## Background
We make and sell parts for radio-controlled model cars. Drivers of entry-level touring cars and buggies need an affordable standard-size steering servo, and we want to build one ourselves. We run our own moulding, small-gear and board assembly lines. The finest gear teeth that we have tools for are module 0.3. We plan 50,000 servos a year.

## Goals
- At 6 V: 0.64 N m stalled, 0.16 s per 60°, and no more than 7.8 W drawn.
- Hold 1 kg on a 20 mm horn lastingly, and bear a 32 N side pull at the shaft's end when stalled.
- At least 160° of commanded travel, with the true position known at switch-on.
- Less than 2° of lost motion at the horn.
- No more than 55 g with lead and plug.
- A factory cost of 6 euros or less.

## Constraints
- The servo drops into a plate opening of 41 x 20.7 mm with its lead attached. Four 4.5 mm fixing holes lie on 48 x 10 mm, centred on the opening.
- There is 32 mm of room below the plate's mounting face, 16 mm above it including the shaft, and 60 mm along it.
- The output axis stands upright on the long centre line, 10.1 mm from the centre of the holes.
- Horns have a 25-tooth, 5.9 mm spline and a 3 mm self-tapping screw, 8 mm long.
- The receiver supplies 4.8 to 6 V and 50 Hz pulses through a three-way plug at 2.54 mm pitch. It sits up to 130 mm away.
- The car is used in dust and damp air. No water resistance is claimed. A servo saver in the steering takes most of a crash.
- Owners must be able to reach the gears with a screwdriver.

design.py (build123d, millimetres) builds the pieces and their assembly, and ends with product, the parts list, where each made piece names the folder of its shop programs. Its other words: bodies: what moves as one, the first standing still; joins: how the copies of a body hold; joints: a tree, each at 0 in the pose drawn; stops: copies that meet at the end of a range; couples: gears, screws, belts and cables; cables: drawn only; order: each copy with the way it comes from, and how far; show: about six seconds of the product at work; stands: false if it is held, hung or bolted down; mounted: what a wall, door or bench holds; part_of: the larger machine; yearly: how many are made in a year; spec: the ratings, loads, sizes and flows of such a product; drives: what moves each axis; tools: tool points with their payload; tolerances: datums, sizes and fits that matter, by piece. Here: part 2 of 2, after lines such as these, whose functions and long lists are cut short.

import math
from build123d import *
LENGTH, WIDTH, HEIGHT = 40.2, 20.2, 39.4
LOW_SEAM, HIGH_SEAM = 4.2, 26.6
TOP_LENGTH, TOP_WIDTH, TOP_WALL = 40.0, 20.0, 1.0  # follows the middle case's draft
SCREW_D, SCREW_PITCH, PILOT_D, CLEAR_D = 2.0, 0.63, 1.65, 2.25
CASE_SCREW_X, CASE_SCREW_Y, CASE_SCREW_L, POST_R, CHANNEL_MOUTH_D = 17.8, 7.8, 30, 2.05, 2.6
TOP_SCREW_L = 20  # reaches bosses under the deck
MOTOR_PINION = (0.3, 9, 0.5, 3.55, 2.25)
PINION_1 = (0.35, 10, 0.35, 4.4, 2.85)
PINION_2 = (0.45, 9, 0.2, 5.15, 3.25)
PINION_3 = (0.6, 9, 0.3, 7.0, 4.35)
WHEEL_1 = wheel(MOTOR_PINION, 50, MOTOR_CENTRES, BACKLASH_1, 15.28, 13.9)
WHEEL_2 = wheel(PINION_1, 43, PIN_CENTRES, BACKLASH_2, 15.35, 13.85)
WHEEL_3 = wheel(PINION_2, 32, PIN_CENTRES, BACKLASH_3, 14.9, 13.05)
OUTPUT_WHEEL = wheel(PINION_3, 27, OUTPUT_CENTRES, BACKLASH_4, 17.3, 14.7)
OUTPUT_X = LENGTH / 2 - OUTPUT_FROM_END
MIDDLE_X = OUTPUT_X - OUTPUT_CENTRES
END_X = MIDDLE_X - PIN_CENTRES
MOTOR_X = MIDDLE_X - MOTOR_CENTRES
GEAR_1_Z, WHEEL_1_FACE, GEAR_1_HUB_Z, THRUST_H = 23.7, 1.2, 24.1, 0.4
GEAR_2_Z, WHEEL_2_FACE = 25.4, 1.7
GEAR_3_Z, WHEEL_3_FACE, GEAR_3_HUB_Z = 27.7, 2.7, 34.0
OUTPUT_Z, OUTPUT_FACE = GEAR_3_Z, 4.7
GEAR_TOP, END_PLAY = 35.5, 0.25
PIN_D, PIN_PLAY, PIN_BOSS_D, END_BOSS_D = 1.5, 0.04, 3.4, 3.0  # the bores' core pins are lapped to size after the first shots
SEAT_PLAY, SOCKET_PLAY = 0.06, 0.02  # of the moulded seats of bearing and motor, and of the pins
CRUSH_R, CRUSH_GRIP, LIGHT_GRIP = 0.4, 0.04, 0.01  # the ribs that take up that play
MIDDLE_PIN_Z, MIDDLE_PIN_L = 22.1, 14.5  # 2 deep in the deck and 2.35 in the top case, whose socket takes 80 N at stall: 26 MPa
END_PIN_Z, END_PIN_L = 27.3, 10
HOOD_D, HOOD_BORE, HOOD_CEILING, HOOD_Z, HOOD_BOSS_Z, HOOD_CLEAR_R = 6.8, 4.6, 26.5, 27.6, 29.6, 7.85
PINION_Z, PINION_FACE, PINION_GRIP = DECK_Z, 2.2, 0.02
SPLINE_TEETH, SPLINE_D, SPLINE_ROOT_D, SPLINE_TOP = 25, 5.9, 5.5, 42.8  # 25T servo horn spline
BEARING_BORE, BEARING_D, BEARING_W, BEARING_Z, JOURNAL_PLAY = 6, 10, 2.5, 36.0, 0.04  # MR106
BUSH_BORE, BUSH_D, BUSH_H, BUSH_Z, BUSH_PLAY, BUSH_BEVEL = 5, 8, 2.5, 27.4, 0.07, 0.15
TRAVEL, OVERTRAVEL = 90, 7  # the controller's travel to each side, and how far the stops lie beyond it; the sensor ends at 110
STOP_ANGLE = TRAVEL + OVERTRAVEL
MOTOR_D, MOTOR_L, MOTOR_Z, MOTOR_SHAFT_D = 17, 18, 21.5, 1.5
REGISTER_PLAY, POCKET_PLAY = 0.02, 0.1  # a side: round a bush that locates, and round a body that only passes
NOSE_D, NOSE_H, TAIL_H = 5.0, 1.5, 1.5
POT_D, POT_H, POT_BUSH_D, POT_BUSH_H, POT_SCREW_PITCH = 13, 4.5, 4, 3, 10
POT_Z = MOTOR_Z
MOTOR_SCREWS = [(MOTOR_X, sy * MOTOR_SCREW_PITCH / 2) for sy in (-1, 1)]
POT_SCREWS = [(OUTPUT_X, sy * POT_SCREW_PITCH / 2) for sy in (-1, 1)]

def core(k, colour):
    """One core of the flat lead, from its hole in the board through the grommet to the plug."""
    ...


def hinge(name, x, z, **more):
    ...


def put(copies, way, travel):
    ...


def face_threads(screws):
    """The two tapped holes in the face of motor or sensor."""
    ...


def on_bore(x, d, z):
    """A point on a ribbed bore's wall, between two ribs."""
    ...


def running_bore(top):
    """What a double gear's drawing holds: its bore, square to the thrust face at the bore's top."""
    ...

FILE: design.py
MOTOR = "brushed DC motor 17 x 18 mm, 6 V 1.7 W, 17600 rpm, stall 3.7 mNm at 1.3 A"
POT = "servo potentiometer 13 mm, 5 kohm linear, 220 degrees, blade shaft 1.6 within 0.02, long legs, face-mounted"
BEARING = "ball bearing MR106 6 x 10 x 2.5"
CASE_PLASTIC = {"material": "PA6-GF30", "finish": "#262628 plastic"}
SOCKET, SEAT_ZONE, THRUST_BAND = {"d": PIN_D + SOCKET_PLAY, "size": [-0.045, 0.02]}, 0.12, 0.06

product = {
    "name": "Standard RC servo",
    "yearly": 50000,
    "part_of": "radio-controlled model car",
    "stands": False,
    "mounted": ["Top case-1"],
    "pieces": {
        "Top case": {"folder": "top_case", **CASE_PLASTIC},
        "Middle case": {"folder": "middle_case", **CASE_PLASTIC},
        "Bottom cover": {"folder": "bottom_cover", **CASE_PLASTIC},
        "First gear": {"folder": "first_gear", "material": "acetal (POM)", "finish": "white plastic"},  # it doesn't swell into the fine first mesh
        # The last three gears are glass-filled, as plain nylon or acetal would yield at stall. All gears run in grease, which is not drawn
        "Second gear": {"folder": "second_gear", "material": "PA6-GF30", "finish": "white plastic"},
        "Third gear": {"folder": "third_gear", "material": "PA6-GF30", "finish": "white plastic"},
        "Output gear": {"folder": "output_gear", "material": "PA6-GF30", "finish": "white plastic"},
        "Pinion": {"folder": "pinion", "material": "brass C360", "finish": "brass"},
        "Lower bush": {"folder": "lower_bush", "material": "sintered bronze", "finish": "bronze"},
        "Grommet": {"folder": "grommet", "material": "rubber NBR", "finish": "black rubber"},
        "Control board": {"folder": "control_board", "material": "FR4", "finish": "green plastic"},
        "Label": {"folder": "label", "material": "PET", "finish": "#2f9be0 plastic"},
        "Motor": {"bought": MOTOR, "material": "steel", "finish": "zinc steel", "grams": 13, "threads": face_threads(MOTOR_SCREWS)},
        "Motor rotor": {"bought": MOTOR, "material": "steel", "finish": "steel", "grams": 5},
        "Potentiometer": {"bought": POT, "material": "brass", "finish": "brass", "grams": 1.5, "threads": face_threads(POT_SCREWS)},
        "Potentiometer shaft": {"bought": POT, "material": "brass", "finish": "brass", "grams": 0.7},
        "Bearing inner ring": {"bought": BEARING, "material": "bearing steel 100Cr6", "finish": "steel", "grams": 0.25},
        "Bearing outer ring": {"bought": BEARING, "material": "bearing steel 100Cr6", "finish": "steel", "grams": 0.45},
        "Middle pin": {"bought": "hardened and ground pin 1.5 x 14.5, length within 0.05", "material": "bearing steel 100Cr6", "finish": "steel", "grams": 0.2},
        "End pin": {"bought": "hardened and ground pin 1.5 x 10, length within 0.05", "material": "bearing steel 100Cr6", "finish": "steel", "grams": 0.14},
        "Motor screw": {"bought": "ISO7045 M1.6x4"},  # set with thread lock
        "Case screw": {"bought": "pan-head cross-recess screw for plastics 2 x 30", "material": "steel", "finish": "blackened steel", "grams": 0.75,
                       "threads": [{"male": True, "d": SCREW_D, "pitch": -SCREW_PITCH, "from": [0, 0, 8 - CASE_SCREW_L], "to": [0, 0, -CASE_SCREW_L]}]},
        "Top screw": {"bought": "countersunk cross-recess screw for plastics 2 x 20", "material": "steel", "finish": "blackened steel", "grams": 0.45,
                      "threads": [{"male": True, "d": SCREW_D, "pitch": -SCREW_PITCH, "from": [0, 0, -10], "to": [0, 0, -TOP_SCREW_L]}]},
        "Sensor screw": {"bought": "ISO7045 M1.6x4"},  # set with thread lock
        "Plug": {"bought": "JR servo plug, 3 ways at 2.54 mm, 3 A, with crimped sockets", "material": "PA6", "finish": "black plastic", "grams": 0.6},
    },
    "bodies": {
        "case": ["Middle case-1"],
        "output": ["Output gear-1", "Bearing inner ring-1", "Potentiometer shaft-1"],
        "third gear": ["Third gear-1"],
        "second gear": ["Second gear-1"],
        "first gear": ["First gear-1"],
        "rotor": ["Motor rotor-1", "Pinion-1"],
    },
    # The pinion's press carries torque. The other presses are light pushes onto crush ribs or lands, which take up play; shoulders shut those pieces in.
    # The pins stand between the floors of their two sockets, whose ribs only take up the play.
    # The bearing's inner ring slips over the journal and lies on the collar, so that the top case lifts off the gears.
    "joins": [
        ["Pinion-1", "Motor rotor-1", "press"],
        ["Lower bush-1", "Middle case-1", "press"],
        ["Bearing outer ring-1", "Top case-1", "press"],
        ["Control board-1", "Motor-1", "solder"],
        ["Control board-1", "Potentiometer-1", "solder"],
        ["Label-1", "Top case-1", "glue"],
    ],
    "joints": [
        hinge("output", OUTPUT_X, BEARING_Z, range=[-STOP_ANGLE, STOP_ANGLE]),
        hinge("third gear", MIDDLE_X, GEAR_3_Z),
        hinge("second gear", END_X, HOOD_BOSS_Z),
        hinge("first gear", MIDDLE_X, GEAR_1_HUB_Z),
        hinge("rotor", MOTOR_X, MOTOR_Z),
    ],
    "stops": [{"joint": "output", "at": at, "between": ["Output gear-1", "Top case-1"]} for at in (-STOP_ANGLE, STOP_ANGLE)],
    "couples": [
        {"follows": "third gear", "drive": "output", "ratio": -OUTPUT_WHEEL[1] / PINION_3[1], "between": ["Third gear-1", "Output gear-1"]},
        {"follows": "second gear", "drive": "third gear", "ratio": -WHEEL_3[1] / PINION_2[1], "between": ["Second gear-1", "Third gear-1"]},
        {"follows": "first gear", "drive": "second gear", "ratio": -WHEEL_2[1] / PINION_1[1], "between": ["First gear-1", "Second gear-1"]},
        {"follows": "rotor", "drive": "first gear", "ratio": -WHEEL_1[1] / MOTOR_PINION[1], "between": ["Pinion-1", "First gear-1"]},
    ],
    # 3.7 mN m, less 3% lost in lead and bridge, x 254.8 at 70% gives 0.64 N m stalled; a third of that may last.
    # The train's drag (0.17 A) slows the motor to 15900 rpm, which gives 375 degrees a second.
    "drives": [{"joint": "output", "by": ["Motor-1", "Motor rotor-1"], "rated": 0.21, "peak": 0.64, "speed": 375, "brake": False}],
    "tools": [{"on": "Output gear-1", "at": [OUTPUT_X, 0, SPLINE_TOP], "payload_kg": 1}],  # the lasting load on the user's 20 mm horn, placed at the spline
    # Supply: 4.8 to 6 V from the receiver on the red and brown cores, 10 mA at rest, 1.3 A stalled. There is no fuse or stop button.
    # Logic: 3.3 V, 8 mA, from the board's regulator, for controller and potentiometer.
    # Command: pulses at 50 Hz on the orange core, to the controller; the drive ends when they cease.
    # 1 to 2 ms turns the output 90 degrees, 0.5 to 2.5 ms 180. Neutral and both ends are stored at the final test,
    # and no pulse sends it past those ends, 7 degrees short of the stops. A stall is cut back to a third after one second.
    # Motor: bridge of four MOSFETs (5 A) on the board, to which its two tags are soldered.
    # Potentiometer: fed from the 3.3 V and read by the controller, through its three legs in the board.
    "cables": [core(-1, "#f59a1e"), core(0, "#e03a1c"), core(1, "#6b3320")],
    "order": [
        {"put": ["Middle case-1"]},
        # Motor and potentiometer are soldered to the board in the open, in a jig that has the deck's seats and holes.
        {"group": "works", "steps": [{"put": ["Motor-1", "Motor rotor-1"]}, put(["Pinion-1"], 1, 5), put(["Control board-1"], -1, 5),
                                     put(["Potentiometer-1", "Potentiometer shaft-1"], 1, 5)]},
        put(["@works"], -1, 35),
        put(["Motor screw-1", "Motor screw-2", "Sensor screw-1", "Sensor screw-2"], 1, 10),
        put(["Grommet-1"], -1, 8),  # it is already on the lead, and is laid in its notch now
        put(["Middle pin-1", "End pin-1"], 1, 15),
        put(["First gear-1"], 1, 15),
        put(["Lower bush-1"], 1, 12),
        put(["Second gear-1"], 1, 15),
        put(["Output gear-1"], 1, 12),  # with the sensor centred and the lug midway between the stops
        put(["Third gear-1"], 1, 18),
        {"group": "top", "steps": [{"put": ["Top case-1"]}, put(["Bearing inner ring-1", "Bearing outer ring-1"], -1, 15)]},
        put(["@top"], 1, 20),
        put(["Bottom cover-1"], -1, 8),
        put([f"Case screw-{k}" for k in (1, 2, 3, 4)], -1, 35),
        put(["Top screw-1", "Top screw-2"], 1, 25),
        put(["Label-1"], 1, 6),
        put(["Plug-1"], 1, 6),  # it comes crimped on the lead
    ],
    "show": [
        {"move": {"output": 60}, "seconds": 1},
        {"move": {"output": -60}, "seconds": 1.2},
        {"move": {"output": TRAVEL}, "seconds": 1.4},
        {"move": {"output": -TRAVEL}, "seconds": 1.6},
        {"move": {"output": 0}, "seconds": 1},
    ],
    # The sizes that set the meshes, the running fits and the end play; their steel is trimmed after the first shots.
    "tolerances": {
        "Middle case": {"datums": [[0, WIDTH / 2 - 0.7, HIGH_SEAM], on_bore(MIDDLE_X, PIN_D + SOCKET_PLAY, MIDDLE_PIN_Z + 1)], "features": [
            {"at": [MIDDLE_X, 0, MIDDLE_PIN_Z + 1], **SOCKET},
            {"at": [END_X, 0, END_PIN_Z + 1], **SOCKET, "position": SEAT_ZONE},
            {"at": [MOTOR_X, 0, MOTOR_Z + 1], "d": NOSE_D + SEAT_PLAY, "position": SEAT_ZONE},
            {"at": [OUTPUT_X, 0, BUSH_Z + 1], "d": BUSH_BORE + 2 * CRUSH_GRIP, "position": SEAT_ZONE},
            {"at": [OUTPUT_X, 0, POT_Z + 1], "d": POT_BUSH_D + 2 * REGISTER_PLAY, "position": SEAT_ZONE},
            {"at": [MIDDLE_X + PIN_BOSS_D / 2 - 0.3, 0, GEAR_1_HUB_Z], "place": THRUST_BAND},
            {"at": [END_X - PIN_BOSS_D / 2 + 0.3, 0, HOOD_BOSS_Z], "place": THRUST_BAND}]},
        "Top case": {"datums": [[0, (TOP_WIDTH - TOP_WALL) / 2, HIGH_SEAM], on_bore(MIDDLE_X, PIN_D + SOCKET_PLAY, GEAR_TOP)], "features": [
            {"at": on_bore(MIDDLE_X, PIN_D + SOCKET_PLAY, GEAR_TOP + 1), "size": SOCKET["size"]},
            {"at": [END_X, 0, GEAR_TOP + 1], **SOCKET, "position": SEAT_ZONE},
            {"at": [OUTPUT_X, 0, BEARING_Z + BEARING_W / 2], "d": BEARING_D + SEAT_PLAY, "position": SEAT_ZONE},
            {"at": [MIDDLE_X + PIN_BOSS_D / 2 - 0.3, 0, GEAR_3_HUB_Z + END_PLAY], "place": THRUST_BAND},
            {"at": [END_X + END_BOSS_D / 2 - 0.3, 0, GEAR_TOP + END_PLAY], "place": THRUST_BAND}]},
        "First gear": running_bore(GEAR_3_Z - GEAR_1_Z),
        "Second gear": running_bore(GEAR_TOP - GEAR_2_Z),
        "Third gear": running_bore(GEAR_3_HUB_Z - GEAR_3_Z),
        "Output gear": {"datums": [[(BUSH_D + OUTPUT_WHEEL[4]) / 4, 0, 0]], "features": [
            {"at": [0, 0, BUSH_H / 2], "d": BUSH_D + BUSH_PLAY, "size": [-0.045, 0.045]},
            {"at": [0, 0, BEARING_Z + BEARING_W / 2 - OUTPUT_Z], "d": BEARING_BORE - JOURNAL_PLAY, "size": [-0.06, 0.02]}]},
        "Pinion": {"features": [{"at": [0, 0, PINION_FACE / 2], "d": MOTOR_SHAFT_D - PINION_GRIP, "size": "H6"}]},
    },
    "spec": {"grams": 48, "size": [None, None, SPLINE_TOP], "volts": 6, "watts": 7.8,
             "loads": [{"joint": "output", "newton_metres": 0.64},
                       {"on": "Output gear-1", "newtons": 32, "way": [0, 1, 0], "at": [OUTPUT_X, 0, SPLINE_TOP - 1]}]},
}
